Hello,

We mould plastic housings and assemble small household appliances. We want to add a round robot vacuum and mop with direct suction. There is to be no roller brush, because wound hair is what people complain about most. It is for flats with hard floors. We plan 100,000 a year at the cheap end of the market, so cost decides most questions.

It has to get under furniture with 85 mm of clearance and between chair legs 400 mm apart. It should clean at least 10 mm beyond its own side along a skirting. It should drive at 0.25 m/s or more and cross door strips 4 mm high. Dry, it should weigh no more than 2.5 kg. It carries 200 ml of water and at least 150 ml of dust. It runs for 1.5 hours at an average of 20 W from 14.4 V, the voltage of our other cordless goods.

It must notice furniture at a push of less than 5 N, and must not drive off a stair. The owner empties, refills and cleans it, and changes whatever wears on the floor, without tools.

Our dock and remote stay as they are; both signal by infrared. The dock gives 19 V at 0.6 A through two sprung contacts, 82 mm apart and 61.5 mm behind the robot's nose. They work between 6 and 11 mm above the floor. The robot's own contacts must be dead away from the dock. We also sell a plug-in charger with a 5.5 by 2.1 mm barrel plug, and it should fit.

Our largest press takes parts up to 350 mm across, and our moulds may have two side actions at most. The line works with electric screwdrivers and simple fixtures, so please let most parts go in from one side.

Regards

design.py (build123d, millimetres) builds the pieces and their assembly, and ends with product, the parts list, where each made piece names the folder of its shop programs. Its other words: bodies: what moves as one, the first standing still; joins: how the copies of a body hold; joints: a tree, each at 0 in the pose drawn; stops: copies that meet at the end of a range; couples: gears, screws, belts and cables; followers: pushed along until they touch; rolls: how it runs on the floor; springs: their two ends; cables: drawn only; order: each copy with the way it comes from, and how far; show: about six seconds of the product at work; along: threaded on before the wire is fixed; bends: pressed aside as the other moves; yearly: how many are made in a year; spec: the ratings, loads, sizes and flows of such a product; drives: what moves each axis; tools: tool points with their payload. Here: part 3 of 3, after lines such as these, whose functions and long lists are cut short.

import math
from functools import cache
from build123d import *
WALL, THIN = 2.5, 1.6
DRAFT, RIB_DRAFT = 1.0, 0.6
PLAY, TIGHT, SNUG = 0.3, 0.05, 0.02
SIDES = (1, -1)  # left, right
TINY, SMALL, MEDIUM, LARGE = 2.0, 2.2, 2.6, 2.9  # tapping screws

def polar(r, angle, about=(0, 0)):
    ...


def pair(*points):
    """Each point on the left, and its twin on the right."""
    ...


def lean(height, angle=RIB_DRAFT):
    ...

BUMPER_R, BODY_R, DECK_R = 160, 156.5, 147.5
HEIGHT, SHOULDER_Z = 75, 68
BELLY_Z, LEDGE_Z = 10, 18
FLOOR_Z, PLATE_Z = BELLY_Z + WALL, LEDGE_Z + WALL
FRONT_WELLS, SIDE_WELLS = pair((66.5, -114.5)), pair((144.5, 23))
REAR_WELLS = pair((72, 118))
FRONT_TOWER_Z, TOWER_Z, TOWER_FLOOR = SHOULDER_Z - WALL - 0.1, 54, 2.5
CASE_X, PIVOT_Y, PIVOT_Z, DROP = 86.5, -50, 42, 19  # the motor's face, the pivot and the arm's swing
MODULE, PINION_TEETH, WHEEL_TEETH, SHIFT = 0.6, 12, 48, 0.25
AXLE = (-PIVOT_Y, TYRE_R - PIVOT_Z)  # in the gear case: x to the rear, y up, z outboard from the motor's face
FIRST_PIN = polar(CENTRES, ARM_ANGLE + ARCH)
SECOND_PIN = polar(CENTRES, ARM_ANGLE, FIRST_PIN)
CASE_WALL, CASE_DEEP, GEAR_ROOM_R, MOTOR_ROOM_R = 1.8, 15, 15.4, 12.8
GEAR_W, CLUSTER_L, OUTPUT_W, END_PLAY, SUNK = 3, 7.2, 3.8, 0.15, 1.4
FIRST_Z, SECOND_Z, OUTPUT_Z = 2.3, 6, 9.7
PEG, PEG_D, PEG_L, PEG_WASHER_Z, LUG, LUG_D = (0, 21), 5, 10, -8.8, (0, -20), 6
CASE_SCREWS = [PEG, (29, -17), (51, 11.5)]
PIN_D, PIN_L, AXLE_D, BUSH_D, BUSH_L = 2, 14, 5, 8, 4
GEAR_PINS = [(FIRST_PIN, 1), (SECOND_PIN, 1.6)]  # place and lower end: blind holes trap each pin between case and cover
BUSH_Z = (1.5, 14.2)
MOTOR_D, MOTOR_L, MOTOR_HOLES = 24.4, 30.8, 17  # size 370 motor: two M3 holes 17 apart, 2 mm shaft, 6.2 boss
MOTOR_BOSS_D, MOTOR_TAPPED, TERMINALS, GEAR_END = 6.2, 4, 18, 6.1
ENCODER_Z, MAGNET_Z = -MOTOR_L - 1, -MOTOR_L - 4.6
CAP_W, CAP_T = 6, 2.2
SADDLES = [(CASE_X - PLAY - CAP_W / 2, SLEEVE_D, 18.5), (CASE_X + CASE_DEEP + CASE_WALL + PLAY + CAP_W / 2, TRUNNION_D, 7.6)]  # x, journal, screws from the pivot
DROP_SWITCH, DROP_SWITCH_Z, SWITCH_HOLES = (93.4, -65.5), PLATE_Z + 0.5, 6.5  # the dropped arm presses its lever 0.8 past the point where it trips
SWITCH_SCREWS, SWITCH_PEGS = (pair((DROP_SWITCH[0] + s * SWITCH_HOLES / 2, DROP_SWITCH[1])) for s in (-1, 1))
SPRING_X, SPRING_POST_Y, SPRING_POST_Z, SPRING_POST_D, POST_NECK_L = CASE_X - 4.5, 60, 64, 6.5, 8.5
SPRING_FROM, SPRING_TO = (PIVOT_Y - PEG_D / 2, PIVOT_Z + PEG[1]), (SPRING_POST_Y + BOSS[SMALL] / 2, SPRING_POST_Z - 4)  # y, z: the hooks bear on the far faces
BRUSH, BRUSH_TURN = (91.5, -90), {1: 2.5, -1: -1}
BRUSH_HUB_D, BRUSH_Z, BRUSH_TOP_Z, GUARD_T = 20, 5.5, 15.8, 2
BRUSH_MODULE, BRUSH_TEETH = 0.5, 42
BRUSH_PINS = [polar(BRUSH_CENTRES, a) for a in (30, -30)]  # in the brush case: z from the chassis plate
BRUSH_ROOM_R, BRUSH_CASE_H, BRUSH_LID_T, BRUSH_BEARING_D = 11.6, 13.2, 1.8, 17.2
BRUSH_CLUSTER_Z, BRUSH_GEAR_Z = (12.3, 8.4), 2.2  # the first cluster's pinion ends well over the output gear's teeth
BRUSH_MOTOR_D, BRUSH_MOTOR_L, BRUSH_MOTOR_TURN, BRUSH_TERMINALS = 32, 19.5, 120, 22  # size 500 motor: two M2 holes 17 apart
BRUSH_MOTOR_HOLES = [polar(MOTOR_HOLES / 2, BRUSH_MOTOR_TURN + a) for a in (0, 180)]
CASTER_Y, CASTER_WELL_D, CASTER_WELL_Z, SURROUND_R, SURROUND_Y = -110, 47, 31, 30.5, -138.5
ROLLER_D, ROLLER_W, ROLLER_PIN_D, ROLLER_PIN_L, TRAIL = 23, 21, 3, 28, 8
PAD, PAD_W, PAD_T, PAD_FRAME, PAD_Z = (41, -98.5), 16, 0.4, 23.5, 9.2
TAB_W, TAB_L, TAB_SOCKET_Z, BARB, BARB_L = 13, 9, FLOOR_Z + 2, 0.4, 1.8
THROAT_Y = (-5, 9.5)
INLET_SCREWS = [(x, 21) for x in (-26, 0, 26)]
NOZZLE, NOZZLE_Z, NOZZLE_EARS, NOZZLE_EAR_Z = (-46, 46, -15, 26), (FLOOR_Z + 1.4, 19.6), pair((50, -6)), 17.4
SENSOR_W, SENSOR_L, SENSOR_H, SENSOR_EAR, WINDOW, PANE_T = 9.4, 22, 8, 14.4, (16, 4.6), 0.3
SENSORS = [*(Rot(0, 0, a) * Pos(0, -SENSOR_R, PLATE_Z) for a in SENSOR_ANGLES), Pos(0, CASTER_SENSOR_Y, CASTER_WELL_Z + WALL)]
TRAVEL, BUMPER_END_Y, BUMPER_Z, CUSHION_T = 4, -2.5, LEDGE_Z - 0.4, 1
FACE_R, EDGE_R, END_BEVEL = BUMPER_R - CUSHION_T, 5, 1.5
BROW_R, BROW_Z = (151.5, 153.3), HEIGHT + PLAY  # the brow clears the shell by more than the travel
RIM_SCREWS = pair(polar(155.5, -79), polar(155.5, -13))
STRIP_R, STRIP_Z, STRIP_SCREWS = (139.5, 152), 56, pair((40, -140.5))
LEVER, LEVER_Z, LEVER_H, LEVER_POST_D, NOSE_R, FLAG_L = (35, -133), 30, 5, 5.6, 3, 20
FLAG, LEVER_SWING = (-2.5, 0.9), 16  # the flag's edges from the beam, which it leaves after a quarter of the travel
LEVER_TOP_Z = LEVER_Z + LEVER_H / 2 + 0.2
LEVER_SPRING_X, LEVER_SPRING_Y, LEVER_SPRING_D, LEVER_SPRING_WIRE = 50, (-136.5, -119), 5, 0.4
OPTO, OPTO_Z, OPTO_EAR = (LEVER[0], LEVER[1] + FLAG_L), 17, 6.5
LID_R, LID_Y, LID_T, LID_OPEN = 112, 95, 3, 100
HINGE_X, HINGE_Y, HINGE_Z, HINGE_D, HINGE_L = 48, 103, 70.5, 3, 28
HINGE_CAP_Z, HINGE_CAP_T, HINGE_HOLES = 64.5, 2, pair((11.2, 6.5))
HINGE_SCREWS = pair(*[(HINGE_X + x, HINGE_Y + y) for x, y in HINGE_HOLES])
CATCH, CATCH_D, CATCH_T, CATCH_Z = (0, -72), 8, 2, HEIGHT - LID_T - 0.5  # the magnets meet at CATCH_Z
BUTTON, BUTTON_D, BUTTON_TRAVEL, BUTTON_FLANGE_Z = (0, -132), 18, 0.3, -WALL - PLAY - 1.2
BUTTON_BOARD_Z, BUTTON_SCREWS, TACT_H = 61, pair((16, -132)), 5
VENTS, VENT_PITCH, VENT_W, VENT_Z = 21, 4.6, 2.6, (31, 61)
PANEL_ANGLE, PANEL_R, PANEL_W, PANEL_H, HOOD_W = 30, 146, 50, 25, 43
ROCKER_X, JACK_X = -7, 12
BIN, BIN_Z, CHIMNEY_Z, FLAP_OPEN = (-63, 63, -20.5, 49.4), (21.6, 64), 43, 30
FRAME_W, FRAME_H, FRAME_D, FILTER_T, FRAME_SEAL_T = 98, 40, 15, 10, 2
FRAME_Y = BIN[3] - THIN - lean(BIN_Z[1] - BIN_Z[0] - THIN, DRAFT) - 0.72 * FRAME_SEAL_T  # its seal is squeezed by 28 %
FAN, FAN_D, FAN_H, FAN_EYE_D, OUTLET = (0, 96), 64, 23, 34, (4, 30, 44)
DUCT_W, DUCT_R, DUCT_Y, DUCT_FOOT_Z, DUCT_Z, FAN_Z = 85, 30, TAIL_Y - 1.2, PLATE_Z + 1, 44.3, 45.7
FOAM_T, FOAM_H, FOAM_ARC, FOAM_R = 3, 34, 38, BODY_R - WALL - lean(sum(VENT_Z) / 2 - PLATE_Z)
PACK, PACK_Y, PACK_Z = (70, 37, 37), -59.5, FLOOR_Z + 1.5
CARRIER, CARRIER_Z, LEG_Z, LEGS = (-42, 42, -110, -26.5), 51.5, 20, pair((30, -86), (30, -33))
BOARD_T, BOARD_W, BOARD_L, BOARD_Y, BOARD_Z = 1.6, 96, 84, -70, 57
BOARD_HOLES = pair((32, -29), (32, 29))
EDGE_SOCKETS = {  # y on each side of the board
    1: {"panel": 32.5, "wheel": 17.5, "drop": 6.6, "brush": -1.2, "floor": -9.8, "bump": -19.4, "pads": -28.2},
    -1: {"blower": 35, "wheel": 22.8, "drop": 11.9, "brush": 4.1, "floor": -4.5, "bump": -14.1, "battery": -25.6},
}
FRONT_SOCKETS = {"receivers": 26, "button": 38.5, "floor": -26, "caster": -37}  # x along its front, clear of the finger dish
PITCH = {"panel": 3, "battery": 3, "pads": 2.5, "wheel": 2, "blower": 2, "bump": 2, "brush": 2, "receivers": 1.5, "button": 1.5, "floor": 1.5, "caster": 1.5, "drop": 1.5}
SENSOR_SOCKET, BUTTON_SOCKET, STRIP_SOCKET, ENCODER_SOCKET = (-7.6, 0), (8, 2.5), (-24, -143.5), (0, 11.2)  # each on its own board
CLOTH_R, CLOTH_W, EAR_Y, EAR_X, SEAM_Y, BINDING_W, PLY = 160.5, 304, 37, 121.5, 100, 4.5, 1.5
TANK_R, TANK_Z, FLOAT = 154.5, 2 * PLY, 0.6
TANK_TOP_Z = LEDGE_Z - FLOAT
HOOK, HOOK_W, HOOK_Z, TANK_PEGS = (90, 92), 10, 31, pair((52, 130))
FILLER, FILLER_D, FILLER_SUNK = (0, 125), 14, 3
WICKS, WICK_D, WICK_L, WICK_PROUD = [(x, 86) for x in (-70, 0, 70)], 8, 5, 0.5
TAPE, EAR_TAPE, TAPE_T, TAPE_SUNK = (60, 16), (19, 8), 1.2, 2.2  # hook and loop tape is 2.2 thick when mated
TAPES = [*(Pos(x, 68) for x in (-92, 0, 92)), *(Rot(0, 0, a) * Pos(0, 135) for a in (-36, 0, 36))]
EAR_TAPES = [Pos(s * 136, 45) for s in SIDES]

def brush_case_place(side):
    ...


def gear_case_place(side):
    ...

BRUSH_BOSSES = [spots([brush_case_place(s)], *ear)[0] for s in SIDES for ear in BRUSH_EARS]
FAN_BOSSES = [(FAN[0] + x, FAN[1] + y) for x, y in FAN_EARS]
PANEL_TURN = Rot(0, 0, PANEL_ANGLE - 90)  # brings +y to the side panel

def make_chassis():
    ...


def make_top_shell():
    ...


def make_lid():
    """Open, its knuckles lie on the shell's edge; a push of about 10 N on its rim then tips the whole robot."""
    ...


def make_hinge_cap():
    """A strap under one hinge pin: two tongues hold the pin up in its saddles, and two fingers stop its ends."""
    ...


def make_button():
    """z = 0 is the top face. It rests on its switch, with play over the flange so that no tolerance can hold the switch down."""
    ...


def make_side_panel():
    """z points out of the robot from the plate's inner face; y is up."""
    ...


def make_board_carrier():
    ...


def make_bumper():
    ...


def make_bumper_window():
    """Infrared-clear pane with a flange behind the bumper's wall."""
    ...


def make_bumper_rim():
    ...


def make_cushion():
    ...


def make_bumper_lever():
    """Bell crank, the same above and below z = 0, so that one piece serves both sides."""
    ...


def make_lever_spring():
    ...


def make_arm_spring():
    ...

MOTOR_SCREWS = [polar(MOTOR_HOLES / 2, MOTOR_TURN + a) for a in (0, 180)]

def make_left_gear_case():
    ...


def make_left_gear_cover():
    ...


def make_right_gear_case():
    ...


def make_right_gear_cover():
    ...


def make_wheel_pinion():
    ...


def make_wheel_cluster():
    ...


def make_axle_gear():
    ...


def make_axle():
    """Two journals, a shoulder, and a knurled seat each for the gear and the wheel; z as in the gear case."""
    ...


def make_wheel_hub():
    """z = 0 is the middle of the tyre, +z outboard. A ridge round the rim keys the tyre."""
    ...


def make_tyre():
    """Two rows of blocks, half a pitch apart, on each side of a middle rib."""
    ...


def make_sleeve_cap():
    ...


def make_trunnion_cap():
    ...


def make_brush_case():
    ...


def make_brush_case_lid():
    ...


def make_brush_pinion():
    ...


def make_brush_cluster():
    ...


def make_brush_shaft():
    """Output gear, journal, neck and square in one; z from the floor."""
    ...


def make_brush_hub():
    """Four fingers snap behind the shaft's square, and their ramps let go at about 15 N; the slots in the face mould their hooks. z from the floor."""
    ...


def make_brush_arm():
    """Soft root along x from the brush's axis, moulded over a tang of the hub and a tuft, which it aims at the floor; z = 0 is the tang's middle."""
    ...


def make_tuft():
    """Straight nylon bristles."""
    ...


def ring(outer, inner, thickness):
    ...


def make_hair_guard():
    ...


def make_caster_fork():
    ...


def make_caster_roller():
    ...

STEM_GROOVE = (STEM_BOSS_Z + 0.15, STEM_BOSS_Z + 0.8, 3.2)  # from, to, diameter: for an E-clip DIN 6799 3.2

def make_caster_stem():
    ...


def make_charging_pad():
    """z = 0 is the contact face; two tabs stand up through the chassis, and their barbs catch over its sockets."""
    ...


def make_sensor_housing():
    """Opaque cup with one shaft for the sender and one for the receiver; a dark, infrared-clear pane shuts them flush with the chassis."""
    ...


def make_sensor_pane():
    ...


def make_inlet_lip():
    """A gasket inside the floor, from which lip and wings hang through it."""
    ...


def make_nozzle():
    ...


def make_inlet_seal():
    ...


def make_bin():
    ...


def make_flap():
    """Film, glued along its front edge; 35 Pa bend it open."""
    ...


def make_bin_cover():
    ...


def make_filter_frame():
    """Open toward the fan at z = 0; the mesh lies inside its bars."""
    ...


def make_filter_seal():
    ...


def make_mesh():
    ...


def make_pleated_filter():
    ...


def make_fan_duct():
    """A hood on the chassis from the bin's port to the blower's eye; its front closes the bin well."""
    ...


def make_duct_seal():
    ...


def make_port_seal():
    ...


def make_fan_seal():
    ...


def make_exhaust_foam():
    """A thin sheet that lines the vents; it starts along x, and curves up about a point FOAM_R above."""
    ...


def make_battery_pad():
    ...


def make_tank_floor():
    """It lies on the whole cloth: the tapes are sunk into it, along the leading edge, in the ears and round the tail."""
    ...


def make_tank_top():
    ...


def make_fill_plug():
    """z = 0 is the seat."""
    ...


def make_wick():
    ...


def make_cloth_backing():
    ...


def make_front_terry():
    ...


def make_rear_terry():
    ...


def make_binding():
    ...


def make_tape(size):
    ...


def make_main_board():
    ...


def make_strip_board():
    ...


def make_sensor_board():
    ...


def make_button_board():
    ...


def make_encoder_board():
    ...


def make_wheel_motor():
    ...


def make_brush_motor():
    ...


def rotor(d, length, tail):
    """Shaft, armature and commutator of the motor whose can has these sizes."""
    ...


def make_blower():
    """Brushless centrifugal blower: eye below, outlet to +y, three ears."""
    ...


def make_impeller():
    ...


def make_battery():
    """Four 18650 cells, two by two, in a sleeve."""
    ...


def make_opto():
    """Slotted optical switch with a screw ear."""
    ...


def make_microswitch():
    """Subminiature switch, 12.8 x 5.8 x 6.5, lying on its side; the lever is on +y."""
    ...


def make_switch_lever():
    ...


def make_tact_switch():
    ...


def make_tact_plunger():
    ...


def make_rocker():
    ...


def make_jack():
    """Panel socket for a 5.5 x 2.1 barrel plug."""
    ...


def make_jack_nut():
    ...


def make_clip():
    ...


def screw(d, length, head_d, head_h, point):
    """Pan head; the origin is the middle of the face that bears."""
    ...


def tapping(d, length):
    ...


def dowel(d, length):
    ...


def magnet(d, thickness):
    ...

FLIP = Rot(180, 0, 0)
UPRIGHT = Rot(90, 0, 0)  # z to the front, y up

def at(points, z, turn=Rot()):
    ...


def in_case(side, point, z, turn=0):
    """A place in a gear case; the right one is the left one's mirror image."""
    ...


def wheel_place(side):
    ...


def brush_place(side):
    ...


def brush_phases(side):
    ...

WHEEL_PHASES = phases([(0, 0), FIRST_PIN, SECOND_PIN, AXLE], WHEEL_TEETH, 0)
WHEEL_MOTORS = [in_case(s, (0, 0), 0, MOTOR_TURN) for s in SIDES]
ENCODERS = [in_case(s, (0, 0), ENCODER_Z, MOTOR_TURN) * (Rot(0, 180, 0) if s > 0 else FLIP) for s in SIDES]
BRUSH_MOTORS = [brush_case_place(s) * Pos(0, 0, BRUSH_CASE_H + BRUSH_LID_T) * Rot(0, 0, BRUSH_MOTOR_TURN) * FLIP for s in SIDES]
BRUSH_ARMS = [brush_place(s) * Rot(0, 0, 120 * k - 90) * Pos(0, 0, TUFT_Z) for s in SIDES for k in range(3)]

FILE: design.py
ARM_SPRINGS = [Plane((s * SPRING_X, *SPRING_FROM), z_dir=(0, SPRING_TO[0] - SPRING_FROM[0], SPRING_TO[1] - SPRING_FROM[1])).location for s in SIDES]
OPTOS = [Pos(s * OPTO[0], OPTO[1], OPTO_Z) * Rot(0, 0, 90 - 90 * s) for s in SIDES]
DROP_SWITCHES = at(pair(DROP_SWITCH), DROP_SWITCH_Z)
SENSOR_BOARDS = [place * Pos(0, 0, SENSOR_H) for place in SENSORS]
PANEL = PANEL_TURN * Plane((0, PANEL_R, PLATE_Z + PANEL_H / 2), x_dir=(-1, 0, 0), z_dir=(0, 1, 0)).location
FRAME = Pos(0, FRAME_Y, BIN_Z[0] + THIN) * Rot(90 - DRAFT, 0, 0) * Pos(0, FRAME_H / 2)
ROLLER = Pos(0, CASTER_Y + TRAIL, ROLLER_D / 2) * Rot(0, 90, 0)
STRIP = Pos(0, 0, STRIP_Z) * Rot(0, 180, 0)
FOAM = Pos(0, FOAM_R, sum(VENT_Z) / 2) * Rot(RIB_DRAFT, 0, 0) * Pos(0, -FOAM_R) * Rot(0, 0, FOAM_ARC / 2) * Pos(0, FOAM_R) * UPRIGHT


if __name__ == "__main__":
    gear_pin, bush = dowel(PIN_D, PIN_L), ring(BUSH_D, AXLE_D, BUSH_L)
    short, small, medium = tapping(SMALL, 6.5), tapping(SMALL, 8), tapping(MEDIUM, 8)
    copies = lambda piece, places: [place * piece for place in places]
    assembly = Compound(children=[
        Location() * make_chassis(),  # Chassis-1
        Location() * make_top_shell(),  # Top shell-1
        *copies(tapping(LARGE, 9.5), at(FRONT_WELLS, FRONT_TOWER_Z - TOWER_FLOOR, FLIP) + at(SIDE_WELLS + REAR_WELLS, TOWER_Z - TOWER_FLOOR, FLIP)),  # Shell screw
        Location() * make_lid(),  # Lid-1
        *copies(dowel(HINGE_D, HINGE_L), at([(s * HINGE_X - HINGE_L / 2, HINGE_Y) for s in SIDES], HINGE_Z, Rot(0, 90, 0))),  # Hinge pin
        *copies(make_hinge_cap(), at(pair((HINGE_X, HINGE_Y)), HINGE_CAP_Z)),  # Hinge cap
        *copies(small, at(HINGE_SCREWS, HINGE_CAP_Z - HINGE_CAP_T, FLIP)),  # Hinge screw
        *copies(magnet(CATCH_D, CATCH_T), at([CATCH], CATCH_Z - CATCH_T - 0.05) + at([CATCH], CATCH_Z + 0.05)),  # Catch magnet
        Pos(*BUTTON, HEIGHT) * make_button(),  # Button-1
        Pos(*BUTTON, BUTTON_BOARD_Z) * make_button_board(),  # Button board-1
        Pos(*BUTTON, BUTTON_BOARD_Z + BOARD_T) * make_tact_switch(),  # Tact switch-1
        Pos(*BUTTON, BUTTON_BOARD_Z + BOARD_T) * make_tact_plunger(),  # Tact plunger-1
        *copies(short, at(BUTTON_SCREWS, BUTTON_BOARD_Z, FLIP)),  # Button screw

        Location() * make_bumper(),  # Bumper-1
        Location() * make_bumper_rim(),  # Bumper rim-1
        *copies(short, at(RIM_SCREWS, BUMPER_Z - WALL + 0.6, FLIP)),  # Rim screw
        Location() * make_bumper_window(),  # Bumper window-1
        Location() * make_cushion(),  # Bumper cushion-1
        STRIP * make_strip_board(),  # Receiver board-1
        *copies(short, at(STRIP_SCREWS, STRIP_Z - BOARD_T, FLIP)),  # Receiver screw
        *copies(make_bumper_lever(), [Pos(s * LEVER[0], LEVER[1], LEVER_Z) * Rot(0, 90 - 90 * s, 0) for s in SIDES]),  # Bumper lever
        *copies(ring(7, 3.2, 0.5), at(pair(LEVER), LEVER_TOP_Z)),  # Lever washer
        *copies(medium, at(pair(LEVER), LEVER_TOP_Z + 0.5)),  # Lever screw
        *copies(make_lever_spring(), at(pair((LEVER_SPRING_X, LEVER_SPRING_Y[1])), LEVER_Z, UPRIGHT)),  # Lever spring
        *copies(make_opto(), OPTOS),  # Bump sensor
        *copies(short, at(pair((OPTO[0] + OPTO_EAR, OPTO[1])), OPTO_Z + 3.6)),  # Bump sensor screw

        gear_case_place(1) * make_left_gear_case(),  # Left gear case-1
        gear_case_place(-1) * make_right_gear_case(),  # Right gear case-1
        gear_case_place(1) * make_left_gear_cover(),  # Left gear cover-1
        gear_case_place(-1) * make_right_gear_cover(),  # Right gear cover-1
        *copies(small, [in_case(s, point, CASE_DEEP + CASE_WALL) for s in SIDES for point in CASE_SCREWS]),  # Cover screw
        *copies(make_wheel_motor(), WHEEL_MOTORS),  # Wheel motor
        *copies(rotor(MOTOR_D, MOTOR_L, MAGNET_Z - 2.5), WHEEL_MOTORS),  # Wheel motor rotor
        *copies(screw(3, 5, 5.6, 2.4, 0.36), [in_case(s, point, CASE_WALL) for s in SIDES for point in MOTOR_SCREWS]),  # Wheel motor screw
        *copies(make_encoder_board(), ENCODERS),  # Encoder board
        *copies(ring(14, PIN_D - 0.03, 2.5), [in_case(s, (0, 0), MAGNET_Z - 2.5) for s in SIDES]),  # Encoder magnet
        *copies(make_wheel_pinion(), [in_case(s, (0, 0), GEAR_END - CLUSTER_L + GEAR_W, WHEEL_PHASES[0]) for s in SIDES]),  # Wheel pinion
        *copies(make_wheel_cluster(), [in_case(s, *gear) for s in SIDES for gear in zip((FIRST_PIN, SECOND_PIN), (FIRST_Z, SECOND_Z), WHEEL_PHASES[1:])]),  # Wheel cluster gear
        *copies(gear_pin, [in_case(s, *pin) for s in SIDES for pin in GEAR_PINS]),  # Wheel gear pin
        *copies(make_axle_gear(), [in_case(s, AXLE, OUTPUT_Z) for s in SIDES]),  # Axle gear
        *copies(make_axle(), [in_case(s, AXLE, 0) for s in SIDES]),  # Axle
        *copies(bush, [in_case(s, AXLE, z) for s in SIDES for z in BUSH_Z]),  # Axle bush
        *copies(make_wheel_hub(), map(wheel_place, SIDES)),  # Wheel hub
        *copies(make_tyre(), map(wheel_place, SIDES)),  # Tyre
        *copies(make_sleeve_cap(), at(pair((SADDLES[0][0], PIVOT_Y)), PIVOT_Z)),  # Sleeve cap
        *copies(make_trunnion_cap(), at(pair((SADDLES[1][0], PIVOT_Y)), PIVOT_Z)),  # Trunnion cap
        *copies(small, at(pair(*[(x, PIVOT_Y + s * reach) for x, _, reach in SADDLES for s in SIDES]), PIVOT_Z + CAP_T)),  # Cap screw
        *copies(make_arm_spring(), ARM_SPRINGS),  # Arm spring
        *copies(ring(11.5, PEG_D - TIGHT, 0.25), [in_case(s, PEG, PEG_WASHER_Z) for s in SIDES]),  # Peg washer
        *copies(ring(7, 3.2, 0.5), at(pair((SPRING_X, SPRING_POST_Y)), SPRING_POST_Z)),  # Post washer
        *copies(short, at(pair((SPRING_X, SPRING_POST_Y)), SPRING_POST_Z + 0.5)),  # Post screw
        *copies(make_microswitch(), DROP_SWITCHES),  # Drop switch
        *copies(make_switch_lever(), DROP_SWITCHES),  # Drop switch lever
        *copies(tapping(TINY, 10), at(SWITCH_SCREWS, DROP_SWITCH_Z + 5.8)),  # Drop switch screw

        *copies(make_brush_case(), map(brush_case_place, SIDES)),  # Brush case
        *copies(make_brush_case_lid(), map(brush_case_place, SIDES)),  # Brush case lid
        *copies(tapping(MEDIUM, 10), at(BRUSH_BOSSES, PLATE_Z + BRUSH_CASE_H + BRUSH_LID_T)),  # Brush case screw
        *copies(make_brush_motor(), BRUSH_MOTORS),  # Brush motor
        *copies(rotor(BRUSH_MOTOR_D, BRUSH_MOTOR_L, -BRUSH_MOTOR_L - 1), BRUSH_MOTORS),  # Brush motor rotor
        *copies(screw(2, 4, 4, 1.6, 0.24), [brush_case_place(s) * place for s in SIDES for place in at(BRUSH_MOTOR_HOLES, BRUSH_CASE_H, FLIP)]),  # Brush motor screw
        *copies(make_brush_pinion(), [brush_case_place(s) * Pos(0, 0, BRUSH_CASE_H + BRUSH_LID_T - GEAR_END) * Rot(0, 0, brush_phases(s)[0]) for s in SIDES]),  # Brush pinion
        *copies(make_brush_cluster(), [brush_case_place(s) * Pos(*pin, z) * Rot(0, 0, a) * FLIP for s in SIDES for pin, z, a in zip(BRUSH_PINS, BRUSH_CLUSTER_Z, brush_phases(s)[1:])]),  # Brush cluster gear
        *copies(gear_pin, [brush_case_place(s) * Pos(*pin, 0.05) for s in SIDES for pin in BRUSH_PINS]),  # Brush gear pin
        *copies(make_brush_shaft(), map(brush_place, SIDES)),  # Brush shaft
        *copies(make_brush_hub(), map(brush_place, SIDES)),  # Brush hub
        *copies(make_brush_arm(), BRUSH_ARMS),  # Brush arm
        *copies(make_tuft(), BRUSH_ARMS),  # Bristle tuft
        *copies(make_hair_guard(), at(pair(BRUSH), LEDGE_Z - GUARD_T)),  # Hair guard

        Pos(0, CASTER_Y) * make_caster_fork(),  # Caster fork-1
        Pos(0, CASTER_Y) * make_caster_stem(),  # Caster stem-1
        Pos(0, CASTER_Y, STEM_GROOVE[0]) * make_clip(),  # Caster clip-1
        ROLLER * make_caster_roller(),  # Caster roller-1
        ROLLER * Pos(0, 0, -ROLLER_PIN_L / 2) * dowel(ROLLER_PIN_D, ROLLER_PIN_L),  # Roller pin-1
        *copies(make_charging_pad(), at(pair(PAD), PAD_Z - PAD_T)),  # Charging pad
        *copies(make_sensor_housing(), SENSORS),  # Sensor housing
        *copies(make_sensor_pane(), [place * Pos(0, 0, -WALL) for place in SENSORS]),  # Sensor pane
        *copies(make_sensor_board(), SENSOR_BOARDS),  # Sensor board
        *copies(small, [place * Pos(SENSOR_EAR, 0, BOARD_T) for place in SENSOR_BOARDS]),  # Sensor screw

        Location() * make_inlet_lip(),  # Inlet lip-1
        Location() * make_nozzle(),  # Inlet nozzle-1
        *copies(tapping(MEDIUM, 9), at(INLET_SCREWS, BELLY_Z, FLIP)),  # Inlet screw
        *copies(short, at(NOZZLE_EARS, NOZZLE_EAR_Z + THIN)),  # Nozzle screw
        Pos(0, 0, NOZZLE_Z[1]) * make_inlet_seal(),  # Inlet seal-1
        Location() * make_bin(),  # Bin-1
        Location() * make_bin_cover(),  # Bin cover-1
        Pos(0, 0, CHIMNEY_Z) * make_flap(),  # Inlet flap-1
        FRAME * make_filter_frame(),  # Filter frame-1
        FRAME * Pos(0, 0, -FRAME_SEAL_T) * make_filter_seal(),  # Filter seal-1
        FRAME * Pos(0, 0, FRAME_D - 1.9) * make_mesh(),  # Filter mesh-1
        FRAME * Pos(0, 0, FRAME_D - 1.9 - FILTER_T) * make_pleated_filter(),  # Pleated filter-1
        Location() * make_fan_duct(),  # Fan duct-1
        Pos(0, 0, DUCT_FOOT_Z - 1.5) * make_duct_seal(),  # Duct seal-1
        Pos(0, DUCT_Y, DUCT_FOOT_Z) * Rot(90 - RIB_DRAFT, 0, 0) * Pos(0, -DUCT_FOOT_Z) * make_port_seal(),  # Port seal-1
        Pos(*FAN, DUCT_Z) * make_fan_seal(),  # Fan seal-1
        Pos(*FAN, FAN_Z) * make_blower(),  # Blower-1
        Pos(*FAN, FAN_Z) * make_impeller(),  # Impeller-1
        *copies(tapping(MEDIUM, 12), at(FAN_BOSSES, FAN_Z + WALL)),  # Blower screw
        FOAM * make_exhaust_foam(),  # Exhaust foam-1

        Pos(0, PACK_Y, FLOOR_Z) * make_battery_pad(),  # Battery pad-1
        Pos(0, PACK_Y, PACK_Z) * make_battery(),  # Battery pack-1
        Location() * make_board_carrier(),  # Board carrier-1
        *copies(medium, at(LEGS, LEG_Z + WALL)),  # Carrier screw
        Pos(0, BOARD_Y, BOARD_Z) * make_main_board(),  # Main board-1
        *copies(short, [Pos(0, BOARD_Y) * place for place in at(BOARD_HOLES, BOARD_Z + BOARD_T)]),  # Board screw
        PANEL * make_side_panel(),  # Side panel-1

        PANEL * Pos(ROCKER_X, 0, WALL) * make_rocker(),  # Main switch-1
        PANEL * Pos(JACK_X, 0, WALL) * make_jack(),  # Charging jack-1
        PANEL * Pos(JACK_X, 0, -2) * make_jack_nut(),  # Jack nut-1

        Location() * make_tank_floor(),  # Tank floor-1
        Location() * make_tank_top(),  # Tank top-1
        Pos(*FILLER, TANK_TOP_Z - FILLER_SUNK) * make_fill_plug(),  # Fill plug-1
        *copies(make_wick(), at(WICKS, TANK_Z - WICK_PROUD)),  # Wick
        *copies(make_tape(TAPE), [Pos(0, 0, TANK_Z + TAPE_SUNK - TAPE_T) * place for place in TAPES]),  # Hook tape
        *copies(make_tape(TAPE), [Pos(0, 0, TANK_Z) * place for place in TAPES]),  # Loop tape
        *copies(make_tape(EAR_TAPE), [Pos(0, 0, TANK_Z + TAPE_SUNK - TAPE_T) * place for place in EAR_TAPES]),  # Ear hook tape
        *copies(make_tape(EAR_TAPE), [Pos(0, 0, TANK_Z) * place for place in EAR_TAPES]),  # Ear loop tape
        Pos(0, 0, PLY) * make_cloth_backing(),  # Cloth backing-1
        Location() * make_front_terry(),  # Front terry-1
        Location() * make_rear_terry(),  # Rear terry-1
        Location() * make_binding(),  # Cloth binding-1
    ])


# ======== The product
BLACK, GREY, WHITE, BLUE = "#29292a plastic", "#5a5a5c plastic", "#e9e7df plastic", "#1c5f9e fabric"
UP, DOWN, FORE, AFT = [0, 0, 1], [0, 0, -1], [0, -1, 0], [0, 1, 0]
HANDS = [("left", 1, 1), ("right", -1, 2)]  # name, side, number of its copies


def made(material, finish, *names, **more):
    return {name: {"folder": name.lower().replace(" ", "_"), "material": material, "finish": finish, **more} for name in names}


def bought(what, *names, **more):
    return {name: {"bought": what, **more} for name in names}


def each(name, count, k=1):
    """The k-th set of so many copies."""
    return [f"{name}-{count * (k - 1) + i + 1}" for i in range(count)]


def put(copies, way=None, travel=30, **more):
    return {"put": copies if isinstance(copies, list) else [copies], **({"from": way, "travel": travel} if way else {}), **more}


def group(name, *steps):
    return {"group": name, "steps": list(steps)}


def hinge(name, on, place, axis, **more):
    return {"name": name, "type": "hinge", "on": on, "moves": name, "at": list(place), "axis": list(axis), **more}


def tapped(d, pitch):
    return [{"male": False, "d": d, "pitch": pitch, "from": [x, y, 0], "to": [x, y, -MOTOR_TAPPED]} for x, y in pair((MOTOR_HOLES / 2, 0))]


WHEEL_MOTOR = "DC motor 370, 12 V 3 W, 5600 rpm at 2.2 mNm, stall 9 mNm, knurled shaft"
BRUSH_MOTOR = "DC motor 500, 12 V 1 W, 5600 rpm at 1.1 mNm, stall 6 mNm, knurled shaft"
BLOWER = "brushless motor blower 64 mm with driver, 14.4 V 12 W, 15000 rpm, 1000 Pa"
pieces = {
    **made("ABS", BLACK, "Chassis", "Top shell", "Lid", "Bumper", "Bumper rim", "Side panel", "Board carrier", "Fan duct", "Inlet nozzle", "Brush case lid", "Wheel hub", "Hinge cap", "Sensor housing"),
    **made("ABS", "#1b1b1c plastic", "Left gear case", "Right gear case", "Left gear cover", "Right gear cover"),
    **made("ABS", GREY, "Tank floor", "Tank top", "Filter frame"),
    **made("PC", "clear", "Bin", "Bin cover"),
    **made("PC", "#c9d2d8 plastic", "Button"),
    **made("PC", "#1d1a1c plastic", "Bumper window"),
    **made("PET", "#2b2a2c plastic", "Sensor pane"),
    **made("acetal (POM)", WHITE, "Wheel pinion", "Axle gear", "Brush pinion", "Brush shaft", "Bumper lever", "Sleeve cap", "Trunnion cap"),
    **made("PA6", WHITE, "Wheel cluster gear", "Brush cluster gear"),
    **made("acetal (POM)", "#1f1f22 plastic", "Brush hub", "Caster fork"),
    **made("PA6", "#3a3a3c plastic", "Caster roller"),
    **made("PA6", BLACK, "Brush case"),
    **made("TPE", "#505052 rubber", "Tyre"),
    **made("TPE", "#222225 rubber", "Brush arm", "Inlet lip"),
    **made("silicone", "#d8d8d8 rubber", "Fill plug"),
    **made("free-cutting steel 11SMnPb30", "zinc steel", "Axle"),
    **made("cold-heading steel C10C", "zinc steel", "Caster stem"),
    **made("brass C260", "nickel", "Charging pad"),
    **made("spring steel", "steel", "Arm spring", "Lever spring"),
    **made("foam", "#3c3c3c foam", "Inlet seal", "Filter seal", "Port seal", "Duct seal", "Fan seal", "Exhaust foam", "Battery pad"),
    **made("felt", "#262626 felt", "Hair guard"),
    **made("felt", "white felt", "Wick"),
    **made("PET", "#151515 plastic", "Inlet flap", flexible=True),
    **made("fabric", "white fabric", "Filter mesh"),
    **made("fabric", BLUE, "Cloth backing", "Front terry", "Rear terry"),
    **made("FR4", "#161616 plastic", "Receiver board"),
    **made("FR4", "#1f6b3a plastic", "Main board", "Sensor board", "Button board", "Encoder board"),
    **bought(WHEEL_MOTOR, "Wheel motor", finish="zinc steel", material="steel", grams=36, threads=tapped(3, 0.5)),
    **bought(WHEEL_MOTOR, "Wheel motor rotor", finish="steel", material="steel", grams=17),
    **bought(BRUSH_MOTOR, "Brush motor", finish="zinc steel", material="steel", grams=31, threads=tapped(2, 0.4)),
    **bought(BRUSH_MOTOR, "Brush motor rotor", finish="steel", material="steel", grams=14),
    **bought(BLOWER, "Blower", finish="#202022 plastic", material="PBT-GF30", grams=80),
    **bought(BLOWER, "Impeller", finish=GREY, material="PBT-GF30", grams=30),
    **bought("lithium-ion pack 4S1P 18650, 14.4 V 2400 mAh, with protection board, 10 k thermistor and three-core lead", "Battery pack", finish="#2a6fd0 plastic", grams=200),
    **bought("encoder magnet disc 14 x 2.5, 12 poles, bore 2", "Encoder magnet", finish="#2a2a2a plastic", material="ferrite", grams=1.5),
    **bought("slotted optical switch with leads, 4 mm gap", "Bump sensor", finish="black plastic", material="PC", grams=1.5),
    **bought("subminiature microswitch with hinge lever and return spring, 30 V 0.1 A", "Drop switch", finish="black plastic", material="PBT-GF30", grams=0.6),
    **bought("subminiature microswitch with hinge lever and return spring, 30 V 0.1 A", "Drop switch lever", finish="steel", material="stainless spring steel 301", grams=0.1),
    **bought("tactile switch 6 x 6 x 5, 12 V 50 mA, with return spring", "Tact switch", "Tact plunger", finish="black plastic", material="PA6", grams=0.15),
    **bought("SWITCH rocker", "Main switch"),
    **bought("JACK 5.5x2.1", "Charging jack"),
    **bought("panel nut M8 x 1, 10 across flats", "Jack nut", finish="nickel", material="brass", grams=0.6, threads=[{"male": False, "d": 8, "pitch": 1, "from": [0, 0, 0], "to": [0, 0, 2]}]),
    **bought("sintered bronze bush 5 x 8 x 4", "Axle bush", finish="bronze", material="sintered bronze", grams=0.8),
    **bought("HEPA pleated filter 95 x 37 x 10", "Pleated filter", finish="white paper", material="card", grams=9),
    **bought("nylon bristle tuft, 66 long", "Bristle tuft", finish="#222225 plastic", material="PA6", grams=0.3, flexible=True),
    **bought("self-adhesive rubber strip 8 x 1", "Bumper cushion", finish="#3a3a3b rubber", material="rubber EPDM", grams=5),
    **bought("hook and loop tape 16 wide", "Hook tape", "Loop tape", finish="#707070 fabric", material="fabric", grams=0.4),
    **bought("hook and loop tape 8 wide", "Ear hook tape", "Ear loop tape", finish="#707070 fabric", material="fabric", grams=0.06),
    **bought("overlock binding tape 4.5 wide", "Cloth binding", finish="#3a73c8 fabric", material="fabric", grams=2),
    **bought("MAGNET 8x2", "Catch magnet"),
    **bought("ISO2338 2x14", "Wheel gear pin", "Brush gear pin"),
    **bought("ISO2338 3x28", "Roller pin", "Hinge pin"),
    **bought("DIN6799 3.2", "Caster clip"),
    **bought("ISO7089 M3", "Lever washer", "Post washer"),
    **bought("push-on retaining washer for a 5 mm peg, 11.5 across", "Peg washer", finish="blackened steel", material="spring steel", grams=0.2),
    **bought("ISO7045 M3x5", "Wheel motor screw"),  # bought with a locking patch on the thread
    **bought("ISO7045 M2x4", "Brush motor screw"),  # bought with a locking patch on the thread
    **bought("TAPPING 2x10", "Drop switch screw"),
    **bought("TAPPING 2.2x6.5", "Button screw", "Receiver screw", "Bump sensor screw", "Post screw", "Board screw", "Nozzle screw"),
    **bought("TAPPING 2.2x6.5", "Rim screw", finish="blackened steel"),
    **bought("TAPPING 2.2x8", "Hinge screw", "Cover screw", "Cap screw", "Sensor screw"),
    **bought("TAPPING 2.6x8", "Lever screw", "Carrier screw"),
    **bought("TAPPING 2.6x9", "Inlet screw"),
    **bought("TAPPING 2.6x10", "Brush case screw"),
    **bought("TAPPING 2.6x12", "Blower screw"),
    **bought("TAPPING 2.9x9.5", "Shell screw", finish="blackened steel"),
}

bodies = {
    "frame": ["Chassis-1"],
    "bumper": ["Bumper-1", "Bumper rim-1", "Bumper window-1", "Bumper cushion-1", "Receiver board-1", *each("Rim screw", 4), *each("Receiver screw", 2)],
    "caster": ["Caster fork-1", "Caster stem-1", "Caster clip-1", "Roller pin-1"],
    "roller": ["Caster roller-1"],
    "fan": ["Impeller-1"],
    "lid": ["Lid-1", "Catch magnet-2"],
    "bin": ["Bin-1", "Bin cover-1", "Filter frame-1", "Filter seal-1", "Filter mesh-1", "Pleated filter-1"],
    "flap": ["Inlet flap-1"],
    "button": ["Button-1", "Tact plunger-1"],
}
joints = [
    {"name": "bumper", "type": "slide", "on": "frame", "moves": "bumper", "at": [0, -FACE_R, LEVER_Z], "axis": AFT, "range": [0, TRAVEL]},
    hinge("caster", "frame", (0, CASTER_Y, CASTER_WELL_Z), UP),
    hinge("roller", "caster", ROLLER.position, (1, 0, 0)),
    hinge("fan", "frame", (*FAN, FAN_Z + FAN_H / 2), UP),
    hinge("lid", "frame", (0, HINGE_Y, HINGE_Z), (-1, 0, 0), range=[0, LID_OPEN], holds_by=["Catch magnet-1", "Catch magnet-2"]),
    {"name": "bin", "type": "slide", "on": "frame", "moves": "bin", "at": [0, 14, BIN_Z[0]], "axis": UP, "range": [0, 55], "after": {"lid": LID_OPEN}, "comes_out": True, "holds_by": "hand"},
    # the film bends just behind its glued edge, and has no pivot
    hinge("flap", "bin", (0, THROAT_Y[0] - 1, CHIMNEY_Z), (1, 0, 0), range=[0, FLAP_OPEN], flexes="Inlet flap-1", holds_by="load"),
    # the plunger stays at 0 while the button lifts through its play
    {"name": "button", "type": "slide", "on": "frame", "moves": "button", "at": [*BUTTON, HEIGHT], "axis": DOWN, "range": [-PLAY, BUTTON_TRAVEL], "holds_by": ["Tact switch-1", "Tact plunger-1"]},
]
stops = [
    {"joint": "bumper", "at": 0, "between": ["Bumper-1", "Top shell-1"]},
    {"joint": "bumper", "at": TRAVEL, "between": ["Bumper-1", "Top shell-1"]},
    {"joint": "lid", "at": 0, "between": ["Lid-1", "Top shell-1"]},
    {"joint": "lid", "at": LID_OPEN, "between": ["Lid-1", "Top shell-1"]},
    {"joint": "bin", "at": 0, "between": ["Bin-1", "Chassis-1"]},
    {"joint": "button", "at": -PLAY, "between": ["Button-1", "Top shell-1"]},
    {"joint": "button", "at": BUTTON_TRAVEL, "between": ["Tact plunger-1", "Tact switch-1"]},
]
HOOK_TAPES, LOOP_TAPES = (each(f"{kind.title()} tape", len(TAPES)) + each(f"Ear {kind} tape", len(EAR_TAPES)) for kind in ("hook", "loop"))
joins = [
    ["Catch magnet-1", "Top shell-1", "glue"], ["Catch magnet-2", "Lid-1", "glue"], ["Tact switch-1", "Button board-1", "solder"],
    ["Bumper window-1", "Bumper-1", "glue"], ["Bumper cushion-1", "Bumper-1", "glue"],
    ["Caster stem-1", "Caster fork-1", "press"], ["Roller pin-1", "Caster fork-1", "snap"], ["Caster clip-1", "Caster stem-1", "snap"],
    ["Inlet seal-1", "Inlet nozzle-1", "glue"], *[[f"{seal} seal-1", "Fan duct-1", "glue"] for seal in ("Port", "Duct", "Fan")], ["Exhaust foam-1", "Top shell-1", "glue"],
    ["Bin cover-1", "Bin-1", "snap"], ["Inlet flap-1", "Bin-1", "glue"], ["Filter mesh-1", "Filter frame-1", "glue"], ["Filter seal-1", "Filter frame-1", "glue"],
    ["Pleated filter-1", "Filter frame-1", "press"],
    ["Battery pad-1", "Chassis-1", "glue"], ["Main switch-1", "Side panel-1", "snap"],
    ["Tank top-1", "Tank floor-1", "weld"], ["Tank top-1", "Chassis-1", "snap"], ["Fill plug-1", "Tank top-1", "press"],
    *[list(pane) + ["glue"] for pane in zip(each("Sensor pane", 4), each("Sensor housing", 4))],
    *[[wick, "Tank floor-1", "press"] for wick in each("Wick", 3)],
    # the loop tapes cling to the hook tapes, and peel off with the cloth
    *[[tape, "Tank floor-1", "glue"] for tape in HOOK_TAPES],
    *[[layer, "Cloth backing-1", "sew"] for layer in ("Front terry-1", "Rear terry-1", "Cloth binding-1", *LOOP_TAPES)],
]
drives = [{"joint": "fan", "by": ["Blower-1", "Impeller-1"], "rated": 0.005, "peak": 0.01, "speed": 90000, "brake": False}]
couples, followers, springs, bends, wheel_steps, brush_steps = [], [], [], [], [], []
for hand, s, k in HANDS:
    case, cover, out, back = f"{hand.title()} gear case-1", f"{hand.title()} gear cover-1", [s, 0, 0], [-s, 0, 0]
    one = lambda name: f"{name}-{k}"
    arm, wheel, brush, lever, switch = (f"{hand} {part}" for part in ("arm", "wheel", "brush", "lever", "switch"))
    pins, bushes, arms, tufts = each("Wheel gear pin", 2, k), each("Axle bush", 2, k), each("Brush arm", 3, k), each("Bristle tuft", 3, k)
    wheel_gears = [one("Wheel pinion"), *each("Wheel cluster gear", 2, k), one("Axle gear")]
    brush_gears = [one("Brush pinion"), *each("Brush cluster gear", 2, k), one("Brush shaft")]
    bodies[arm] = [case, cover, one("Wheel motor"), one("Encoder board"), one("Peg washer"), *pins, *bushes, *each("Cover screw", 3, k), *each("Wheel motor screw", 2, k)]
    bodies[lever], bodies[switch] = [one("Bumper lever")], [one("Drop switch lever")]
    joints.append(hinge(switch, "frame", (DROP_SWITCHES[k - 1] * Pos(-4.7, 5, 2.9)).position, DOWN, range=[0, 14]))
    joints += [hinge(arm, "frame", gear_case_place(s).position, (1, 0, 0), range=[-DROP, 0], lifted=True), hinge(lever, "frame", (s * LEVER[0], LEVER[1], LEVER_Z), (0, 0, s), range=[0, LEVER_SWING])]
    stops += [{"joint": arm, "at": end, "between": [case, "Chassis-1"]} for end in (0, -DROP)]

    # each train runs from its motor's rotor through two cluster gears to the wheel or the brush
    trains = [
        (wheel, arm, (1, 0, 0), wheel_gears, WHEEL_TEETH, [in_case(s, point, OUTPUT_Z).position for point in ((0, 0), FIRST_PIN, SECOND_PIN, AXLE)],
         [one("Wheel motor rotor"), one("Encoder magnet")], [one("Axle"), one("Wheel hub"), one("Tyre")]),
        (brush, "frame", (0, 0, -s), brush_gears, BRUSH_TEETH, [(brush_case_place(s) * Pos(*point, BRUSH_GEAR_Z)).position for point in ((0, 0), *BRUSH_PINS, (0, 0))],
         [one("Brush motor rotor")], [one("Brush hub"), *arms, *tufts]),
    ]
    for name, on, axis, gears, count, centres, first, last in trains:
        stages = [f"{name} rotor", f"{name} gear 1", f"{name} gear 2", name]
        for stage, gear, centre, more in zip(stages, gears, centres, (first, [], [], last)):
            bodies[stage] = [gear, *more]
            joints.append(hinge(stage, on, centre, axis))
        couples += [{"follows": stages[i], "drive": stages[i + 1], "ratio": -count / PINION_TEETH, "between": gears[i:i + 2]} for i in (2, 1, 0)]
    drives += [{"joint": wheel, "by": [one("Wheel motor"), one("Wheel motor rotor")], "rated": 0.1, "peak": 0.4, "speed": 522, "brake": False},
               {"joint": brush, "by": [one("Brush motor"), one("Brush motor rotor")], "rated": 0.034, "peak": 0.18, "speed": 780, "brake": False}]
    followers += [{"joint": lever, "between": [one("Bumper lever"), "Bumper-1"], "toward": -1}, {"joint": switch, "between": [one("Drop switch lever"), case], "toward": -1}]
    springs += [{"copy": one("Arm spring"), "from": [arm, [s * SPRING_X, *SPRING_FROM]], "to": ["frame", [s * SPRING_X, *SPRING_TO]]},
                {"copy": one("Lever spring"), "from": ["frame", [s * LEVER_SPRING_X, LEVER_SPRING_Y[1], LEVER_Z]], "to": [lever, [s * LEVER_SPRING_X, LEVER_SPRING_Y[0], LEVER_Z]]}]
    bends += [[tuft, other] for tuft in tufts for other in (one("Tyre"), "Caster roller-1")]
    # pins and bushes are only light presses: blind holes and shoulders trap them, and chassis and motor shut the brush gears' pins in
    joins += [
        *[[part, case, "press"] for part in (*pins, bushes[0], one("Peg washer"))], [bushes[1], cover, "press"], [one("Encoder board"), one("Wheel motor"), "solder"],
        *[[part, one("Wheel motor rotor"), "press"] for part in (wheel_gears[0], one("Encoder magnet"))],
        *[[part, one("Axle"), "press"] for part in (wheel_gears[3], one("Wheel hub"))], [one("Tyre"), one("Wheel hub"), "overmould"],
        *[[pin, one("Brush case"), "press"] for pin in each("Brush gear pin", 2, k)], [brush_gears[0], one("Brush motor rotor"), "press"],
        [one("Brush hub"), one("Brush shaft"), "snap"], *[[root, other, "overmould"] for root, tuft in zip(arms, tufts) for other in (one("Brush hub"), tuft)],
        [one("Hair guard"), "Chassis-1", "glue"], [one("Charging pad"), "Chassis-1", "press"],
    ]
    wheel_steps += [
        group(f"{hand} module",
              put(case), put([*pins, bushes[0]], out), put([one("Wheel motor"), one("Wheel motor rotor")], back, 20), put(each("Wheel motor screw", 2, k), out),
              *[put(gear, out) for gear in wheel_gears[:3]],
              group(f"{hand} axle", put(one("Axle")), put(wheel_gears[3], out)), put(f"@{hand} axle", out),
              group(f"{hand} cover", put(cover), put(bushes[1], back, 10)), put(f"@{hand} cover", out), put(each("Cover screw", 3, k), out, 15),
              group(f"{hand} tyre", put(one("Wheel hub")), put(one("Tyre"), in_place="poured")), put(f"@{hand} tyre", out),
              put(one("Encoder board"), back, 15), put(one("Encoder magnet"), back, 10)),
        put(f"@{hand} module", UP, 80),
    ]
    brush_steps += [
        group(f"{hand} brush drive",
              put(one("Brush case")), put(each("Brush gear pin", 2, k), UP), *[put(gear, UP) for gear in brush_gears[:0:-1]],
              group(f"{hand} brush motor", put(one("Brush case lid")), put([one("Brush motor"), one("Brush motor rotor")], UP, 15), put(each("Brush motor screw", 2, k), DOWN, 10), put(brush_gears[0], DOWN, 10)),
              put(f"@{hand} brush motor", UP)),
        put(f"@{hand} brush drive", UP, 70),
    ]

OUTWARD = [*polar(1, PANEL_ANGLE), 0]
order = [
    put("Chassis-1"), put(each("Charging pad", 2) + each("Hair guard", 2), DOWN, 20),
    put(each("Sensor housing", 4), UP, 60), put(each("Sensor pane", 4), DOWN, 35), put(each("Sensor board", 4), UP, 60), put(each("Sensor screw", 4), UP, 60),
    put("Inlet lip-1", UP, 75), put("Inlet nozzle-1", UP, 65), put(each("Inlet screw", 3), DOWN, 15), put(each("Nozzle screw", 2), UP, 60), put("Inlet seal-1", UP, 60),
    group("caster", put("Caster fork-1"), put("Caster stem-1", UP, 15), group("roller", put("Caster roller-1"), put("Roller pin-1", [1, 0, 0])), put("@roller", DOWN, 20)),
    put("@caster", DOWN, 40), put("Caster clip-1", path=[[-8, 0, 0], [0, 0, 40]]),
    *[put([f"Drop switch-{k}", f"Drop switch lever-{k}"], UP, 55) for k in (1, 2)], put(each("Drop switch screw", 2), UP, 55),
    *wheel_steps, *[put(f"Sleeve cap-{k}", path=[[-13 * s, 0, 0], [0, 0, 35]]) for _, s, k in HANDS],
    *[put(f"Trunnion cap-{k}", path=[[0, 0, 5], [3 * s, 0, 0], [0, 0, 30]]) for _, s, k in HANDS], put(each("Cap screw", 8), UP, 40),
    put(each("Arm spring", 2), UP, 20), *[put(f"Peg washer-{k}", [-s, 0, 0], 10) for _, s, k in HANDS], put(each("Post washer", 2), UP, 15), put(each("Post screw", 2), UP, 20),
    *brush_steps, put(each("Brush case screw", 6), UP, 50),
    put(each("Bump sensor", 2), UP, 60), put(each("Bump sensor screw", 2), UP, 60),
    put(each("Bumper lever", 2), UP, 55), put(each("Lever washer", 2), UP, 45), put(each("Lever screw", 2), UP, 50), put(each("Lever spring", 2), UP, 50),
    put("Battery pad-1", UP, 65), put("Battery pack-1", UP, 65), put("Board carrier-1", UP, 60), put(each("Carrier screw", 4), UP, 60),
    put("Main board-1", UP, 20), put(each("Board screw", 4), UP, 20),
    group("duct", put("Fan duct-1"), put("Port seal-1", FORE, 10), put("Duct seal-1", DOWN, 10), put("Fan seal-1", UP, 30)), put("@duct", UP, 55),
    put(["Blower-1", "Impeller-1"], UP), put(each("Blower screw", 3), UP, 40),
    group("panel", put("Side panel-1"), put(["Main switch-1", "Charging jack-1"], OUTWARD), put("Jack nut-1", [-v for v in OUTWARD], 20)), put("@panel", UP, 55),
    group("bumper", put("Bumper-1"), put("Bumper window-1", AFT, 20), put("Bumper cushion-1", in_place="wound"), put("Receiver board-1", path=[[0, 0, -1], [0, 20, 0], [0, 0, -50]]), put(each("Receiver screw", 2), DOWN, 50)),
    put("@bumper", UP, 60), put("Bumper rim-1", DOWN, 20), put(each("Rim screw", 4), DOWN, 20),
    group("top", put("Top shell-1"), put("Exhaust foam-1", path=[[0, -5, 0], [0, 0, -50]]), put("Catch magnet-1", UP, 10), group("lid", put("Lid-1"), put("Catch magnet-2", DOWN, 10)), put("@lid", UP, 20),
          *[put(f"Hinge pin-{k}", path=[[23 * s, 0, 0], [0, 0, -60]]) for _, s, k in HANDS], put(each("Hinge cap", 2), DOWN, 55), put(each("Hinge screw", 4), DOWN, 50),
          put("Button-1", DOWN, 60), group("button board", put("Button board-1"), put(["Tact switch-1", "Tact plunger-1"], UP, 10)), put("@button board", DOWN, 55), put(each("Button screw", 2), DOWN, 55)),
    group("bin", put("Bin-1"), put("Inlet flap-1", UP), group("filter", put("Filter frame-1"), put("Filter mesh-1", AFT, 20), put("Pleated filter-1", AFT, 20), put("Filter seal-1", AFT, 20)),
          put("@filter", [0, lean(1, DRAFT), 1], 50), put("Bin cover-1", UP, 20)),
    put("@bin", UP, 60), put("@top", UP, 60), put(each("Shell screw", 6), DOWN, 75),
    *[step for hand, _, k in HANDS for step in (group(f"{hand} brush", put(f"Brush hub-{k}"), put(each("Bristle tuft", 3, k), DOWN, 10), put(each("Brush arm", 3, k), in_place="poured")), put(f"@{hand} brush", DOWN, 20))],
    group("tank", put("Tank floor-1"), put(each("Wick", 3), DOWN, 10), put(HOOK_TAPES, DOWN, 10), put("Tank top-1", UP, 15), put("Fill plug-1", UP, 15)), put("@tank", DOWN),
    group("cloth", put("Cloth backing-1"), put(["Front terry-1", "Rear terry-1"], DOWN, 10), put("Cloth binding-1", DOWN, 10), put(LOOP_TAPES, UP, 10)), put("@cloth", DOWN, 10),
]

# Supply rails, from the 14.4 V pack (protection board inside) through a 5 A plug, 20 AWG leads and a 4 A fuse on the main board:
#   VSW 14.4 V 3.5 A, after the main switch, which so cuts every drive; all five motors at their peak draw 3.3 A from a full pack;
#   VAUX 14.4 V 1 A, from VSW by Q5, for the blower and the Hall switches; it is off while the robot sleeps;
#   +3V3 0.3 A from a step-down converter, which VSW or VIN feeds; VIR, pulsed from it by Q7, for all infrared diodes;
#   VIN 19 V 0.6 A from the pads or the jack to the charger U5 (BQ24650: 0.5 A, 16.8 V, 0 to 45 C by the pack's thermistor).
#   It needs neither the controller nor the main switch, and so wakes a flat pack; diode D1, between the pads and the jack, keeps both the pack and the plug-in charger off the pads.
# Wheel motors, limited to 0.65 A: DRV8870 bridges U3 and U4, five-core lead to the encoder board, with the Hall signal.
# Brush motors, 0.5 A at stall: transistors Q1 and Q2 with shunts, two leads each. Blower, 0.85 A: own driver, four-core lead.
# Floor and caster sensors, bump sensors, drop switches, receivers and button: inputs of U1, each by a loom with a keyed plug.
def lead(d, colour, start, *points, end):
    """A lead from a terminal (body, point, direction) through points of the frame to its other end."""
    line = [Vector(start[1]), *map(Vector, points), Vector(end[1])]
    ways = [((b - a).normalized() + (c - b).normalized()).normalized() for a, b, c in zip(line, line[1:], line[2:])]
    stations = [start, *[("frame", point, way) for point, way in zip(points, ways)], end]
    return {"d": d, "finish": f"{colour} rubber", "through": [[body, [round(v, 2) for v in point], [round(v, 3) for v in way]] for body, point, way, *_ in stations]}


def loom(colours, start, row, *points, end):
    """One core for each pin of a plug. They leave pins that lie `row` apart, run as a round bundle, and fan out to the main board's socket."""
    line, count, cores = [Vector(start[1]), *map(Vector, points), Vector(end[1])], len(colours), []
    for k, colour in enumerate(colours):
        pin, (u, v), side, path = k - (count - 1) / 2, polar(CORE_D / 2 / math.sin(math.pi / count), 360 * k / count), Vector(row), []
        for before, point, after in zip(line, line[1:], line[2:]):
            way = (after - before).normalized()
            side = (side - way * side.dot(way)).normalized()
            path.append(point + side * u + way.cross(side) * v)
        cores.append(lead(CORE_D, colour, (start[0], line[0] + Vector(row) * pin, start[2]), *path, end=(end[0], line[-1] + Vector(end[2]).cross(Vector(UP)) * end[3] * pin, end[2])))
    return cores


def heading(place, way):
    return (place * Pos(*way)).position - place.position


def terminal(body, place, point, way):
    return body, (place * Pos(*point)).position, heading(place, way)


PLUG_Z, CORE_D, ZH_PITCH = BOARD_Z + BOARD_T + 2.4, 0.9, 1.5
CORES = ["red", "black", "yellow", "white", "blue"]
edge_socket = lambda name, s, pin=0: ("frame", (s * (BOARD_W / 2 - 4), BOARD_Y + EDGE_SOCKETS[s][name] + pin * PITCH[name], PLUG_Z), (-s, 0, 0), PITCH[name])
front_socket = lambda name: ("frame", (FRONT_SOCKETS[name], BOARD_Y - BOARD_L / 2 + 2, PLUG_Z), AFT, PITCH[name])
sensor_socket = lambda k: (terminal("frame", SENSOR_BOARDS[k], (*SENSOR_SOCKET, BOARD_T + 2), UP), heading(SENSOR_BOARDS[k], (0, ZH_PITCH, 0)))
pad_tab = lambda s: ("frame", (s * (PAD[0] + PAD_W / 2), PAD[1], PAD_Z + TAB_L - 1), UP)
# 220 of lead lie in a loop behind the bumper, so that the top shell can stand beside the robot while the button is plugged in
SERVICE_LOOP = [(4, -129, 52), (-12, -128, 53), (-38, -126, 51), (-51, -123, 48), (-49, -115, 45), (-34, -114.5, 44), (-10, -116, 48), (20, -115, 47), (44, -115, 47.5), (52, -120, 52), (46, -124, 58), (39.5, -119, 60.5)]
cables = [
    *loom(CORES[:3], *sensor_socket(0), (-8.5, -137, 42), (-18, -126, 45), (-25, -121, 52), (-26, -118, 59), end=front_socket("floor")),
    *loom(CORES[:3], *sensor_socket(3), (-12, -100, 49), (-26, -107, 48.5), (-35, -113, 49.5), (-37, -118, 54), (-37, -117, 59.5), end=front_socket("caster")),
    *loom(CORES, terminal("bumper", STRIP, (*STRIP_SOCKET, BOARD_T + 2), UP), (-ZH_PITCH, 0, 0), (24, -139, 42), (24, -128, 42), (25, -122, 51), (26, -119, 58), end=front_socket("receivers")),
    *loom(CORES[:4], terminal("frame", Pos(*BUTTON, BUTTON_BOARD_Z), (*BUTTON_SOCKET, -2), DOWN), (ZH_PITCH, 0, 0), *SERVICE_LOOP, end=front_socket("button")),
    *loom(CORES[:4], ("frame", (-29, 100, 56), (-1, 0, 0)), (0, 1.1, 0), (-52, 88, 56), (-70, 60, 54), (-72.5, 40, 54), (-72.5, 10, 54), (-72, -22, 57), (-62, -34, 61), end=edge_socket("blower", -1)),
    lead(1.3, "red", pad_tab(1), (53, -100, 36), (59, -98, 52), (55, -97, 60), end=edge_socket("pads", 1, 0.5)),
    lead(1.3, "black", pad_tab(-1), (-52, -101, 34), (-46, -112, 40), (-30, -119, 39), (0, -120, 38), (30, -119, 39), (48, -112, 42), (59, -103, 53), (55, -99.5, 60), end=edge_socket("pads", 1, -0.5)),
]
for d, colour, pin in ((1.8, "red", 1), (1.1, "yellow", 0), (1.8, "black", -1)):  # the middle core is the thermistor's
    cables.append(lead(d, colour, ("frame", (-PACK[0] / 2, -72, 40 + 2.2 * pin), (-1, 0, 0)), (-47, -77, 42 + 2.2 * pin), (-59, -87 + 2.5 * pin, 50), (-57, -94 + 3 * pin, 58.5), end=edge_socket("battery", -1, pin)))
for colour, pin in (("red", 1), ("black", -1)):
    cables += [
        lead(1.8, "red", terminal("frame", PANEL, (ROCKER_X + 3.5 * pin, 0, WALL - 16.5), DOWN), (103, 53 - 2 * pin, 39 + pin), (80, 46, 44 + pin), (72.6, 38, 47 + pin), (72.6, 10, 50 + pin), (72, -18, 53 + pin), (62, -33 + 1.5 * pin, 61), end=edge_socket("panel", 1, 1 + pin / 2)),
        lead(1.3, colour, terminal("frame", PANEL, (JACK_X + 2 * pin, 0, WALL - 13), DOWN), (100, 66 - pin, 33 + pin), (84, 48, 35 + pin), (72.6, 38, 42 + pin), (72.6, 10, 45 + pin), (72.6, -20, 49 + pin), (63, -39 + 1.5 * pin, 60), end=edge_socket("panel", 1, pin / 2 - 1)),
    ]
for hand, s, k in HANDS:
    side = lambda *points: [(s * x, y, z) for x, y, z in points]
    before = lambda name, x, z, pin=0: (s * x, BOARD_Y + EDGE_SOCKETS[s][name] + pin, z)
    cables += [
        *loom(CORES, terminal(f"{hand} arm", ENCODERS[k - 1], (0, ENCODER_SOCKET[1] + 4, BOARD_T + 1.8), AFT), heading(ENCODERS[k - 1], (-ZH_PITCH, 0, 0)),
              *side((52, -75, 41), (56, -74, 52), (63, -64, 57)), before("wheel", 60, 61, -2), end=edge_socket("wheel", s)),
        *loom(CORES[:3], *sensor_socket(k), *side((122, -66, 48), (108, -70, 61)), before("floor", 75, 62), end=edge_socket("floor", s)),
        *loom(CORES[:3], ("frame", (s * OPTO[0], OPTO[1] + 6, OPTO_Z + 4), AFT), (1.2, 0, 0), *side((42, -97, 26), (52, -90, 38)), before("bump", 62, 53), before("bump", 56, 60), end=edge_socket("bump", s)),
    ]
    for colour, pin in (("red", 1), ("black", -1)):
        tag = terminal("frame", BRUSH_MOTORS[k - 1], (pin * BRUSH_TERMINALS / 2, 0, -BRUSH_MOTOR_L - 3.5), DOWN)
        bend = Vector(tag[1]) + Vector(-6 * s, 3, 7)
        cables += [
            lead(1.2, colour, tag, bend, before("brush", 62, 65, pin), end=edge_socket("brush", s, pin / 2)),
            lead(1, colour, ("frame", (s * DROP_SWITCH[0] - 2.5 + 2.5 * pin, DROP_SWITCH[1] - 4.3, DROP_SWITCH_Z + 3.1), UP), *side((89.5 + pin, -71, 44), (82, -69 + pin, 56)), before("drop", 64, 62, pin), end=edge_socket("drop", s, pin / 2)),
        ]

SWEEP = lambda turns: {"left brush": 360 * turns, "right brush": 360 * turns, "fan": 1440 * turns}
product = {
    "name": "Robot vacuum and mop",
    "yearly": 100000,
    "pieces": pieces, "bodies": bodies, "joins": joins, "joints": joints, "stops": stops, "couples": couples, "followers": followers,
    "springs": springs, "cables": cables, "bends": bends, "drives": drives, "order": order,
    "rolls": {"along": FORE, "wheels": [["left wheel", "Tyre-1"], ["right wheel", "Tyre-2"], ["roller", "Caster roller-1"]]},
    "tools": [{"on": "Tank top-1", "at": [0, HOOK[1], BELLY_Z], "payload_kg": 0.2}],
    "show": [
        {"move": {"button": BUTTON_TRAVEL}, "seconds": 0.3},
        {"move": {"button": 0, "flap": FLAP_OPEN, "roll": 400, **SWEEP(3)}, "seconds": 2, "steady": True},
        {"move": {"bumper": TRAVEL, "roll": 404, **SWEEP(3.5)}, "seconds": 0.3, "steady": True},
        {"move": {"bumper": 0, "roll": 250, "caster": 180, **SWEEP(5.5)}, "seconds": 1.2, "steady": True},
        {"move": {"flap": 0, "lid": LID_OPEN}, "seconds": 1},
        {"move": {"bin": 55}, "seconds": 0.8},
        {"move": {"bin": 0}, "seconds": 0.5},
        {"move": {"lid": 0}, "seconds": 0.5},
        {"move": {"left arm": -DROP, "right arm": -DROP}, "seconds": 0.6},
    ],
    "spec": {"size": [None, None, BROW_Z], "volts": 14.4, "watts": 20, "run_hours": 1.5,
             "grams": 2100,
             "flows": [{"of": "air", "bar": 0.01, "in": [0, 1, BELLY_Z + 1], "out": [0, BODY_R - 1.5, sum(VENT_Z) / 2], "open": {"flap": FLAP_OPEN}, "bore": 2}]},
}
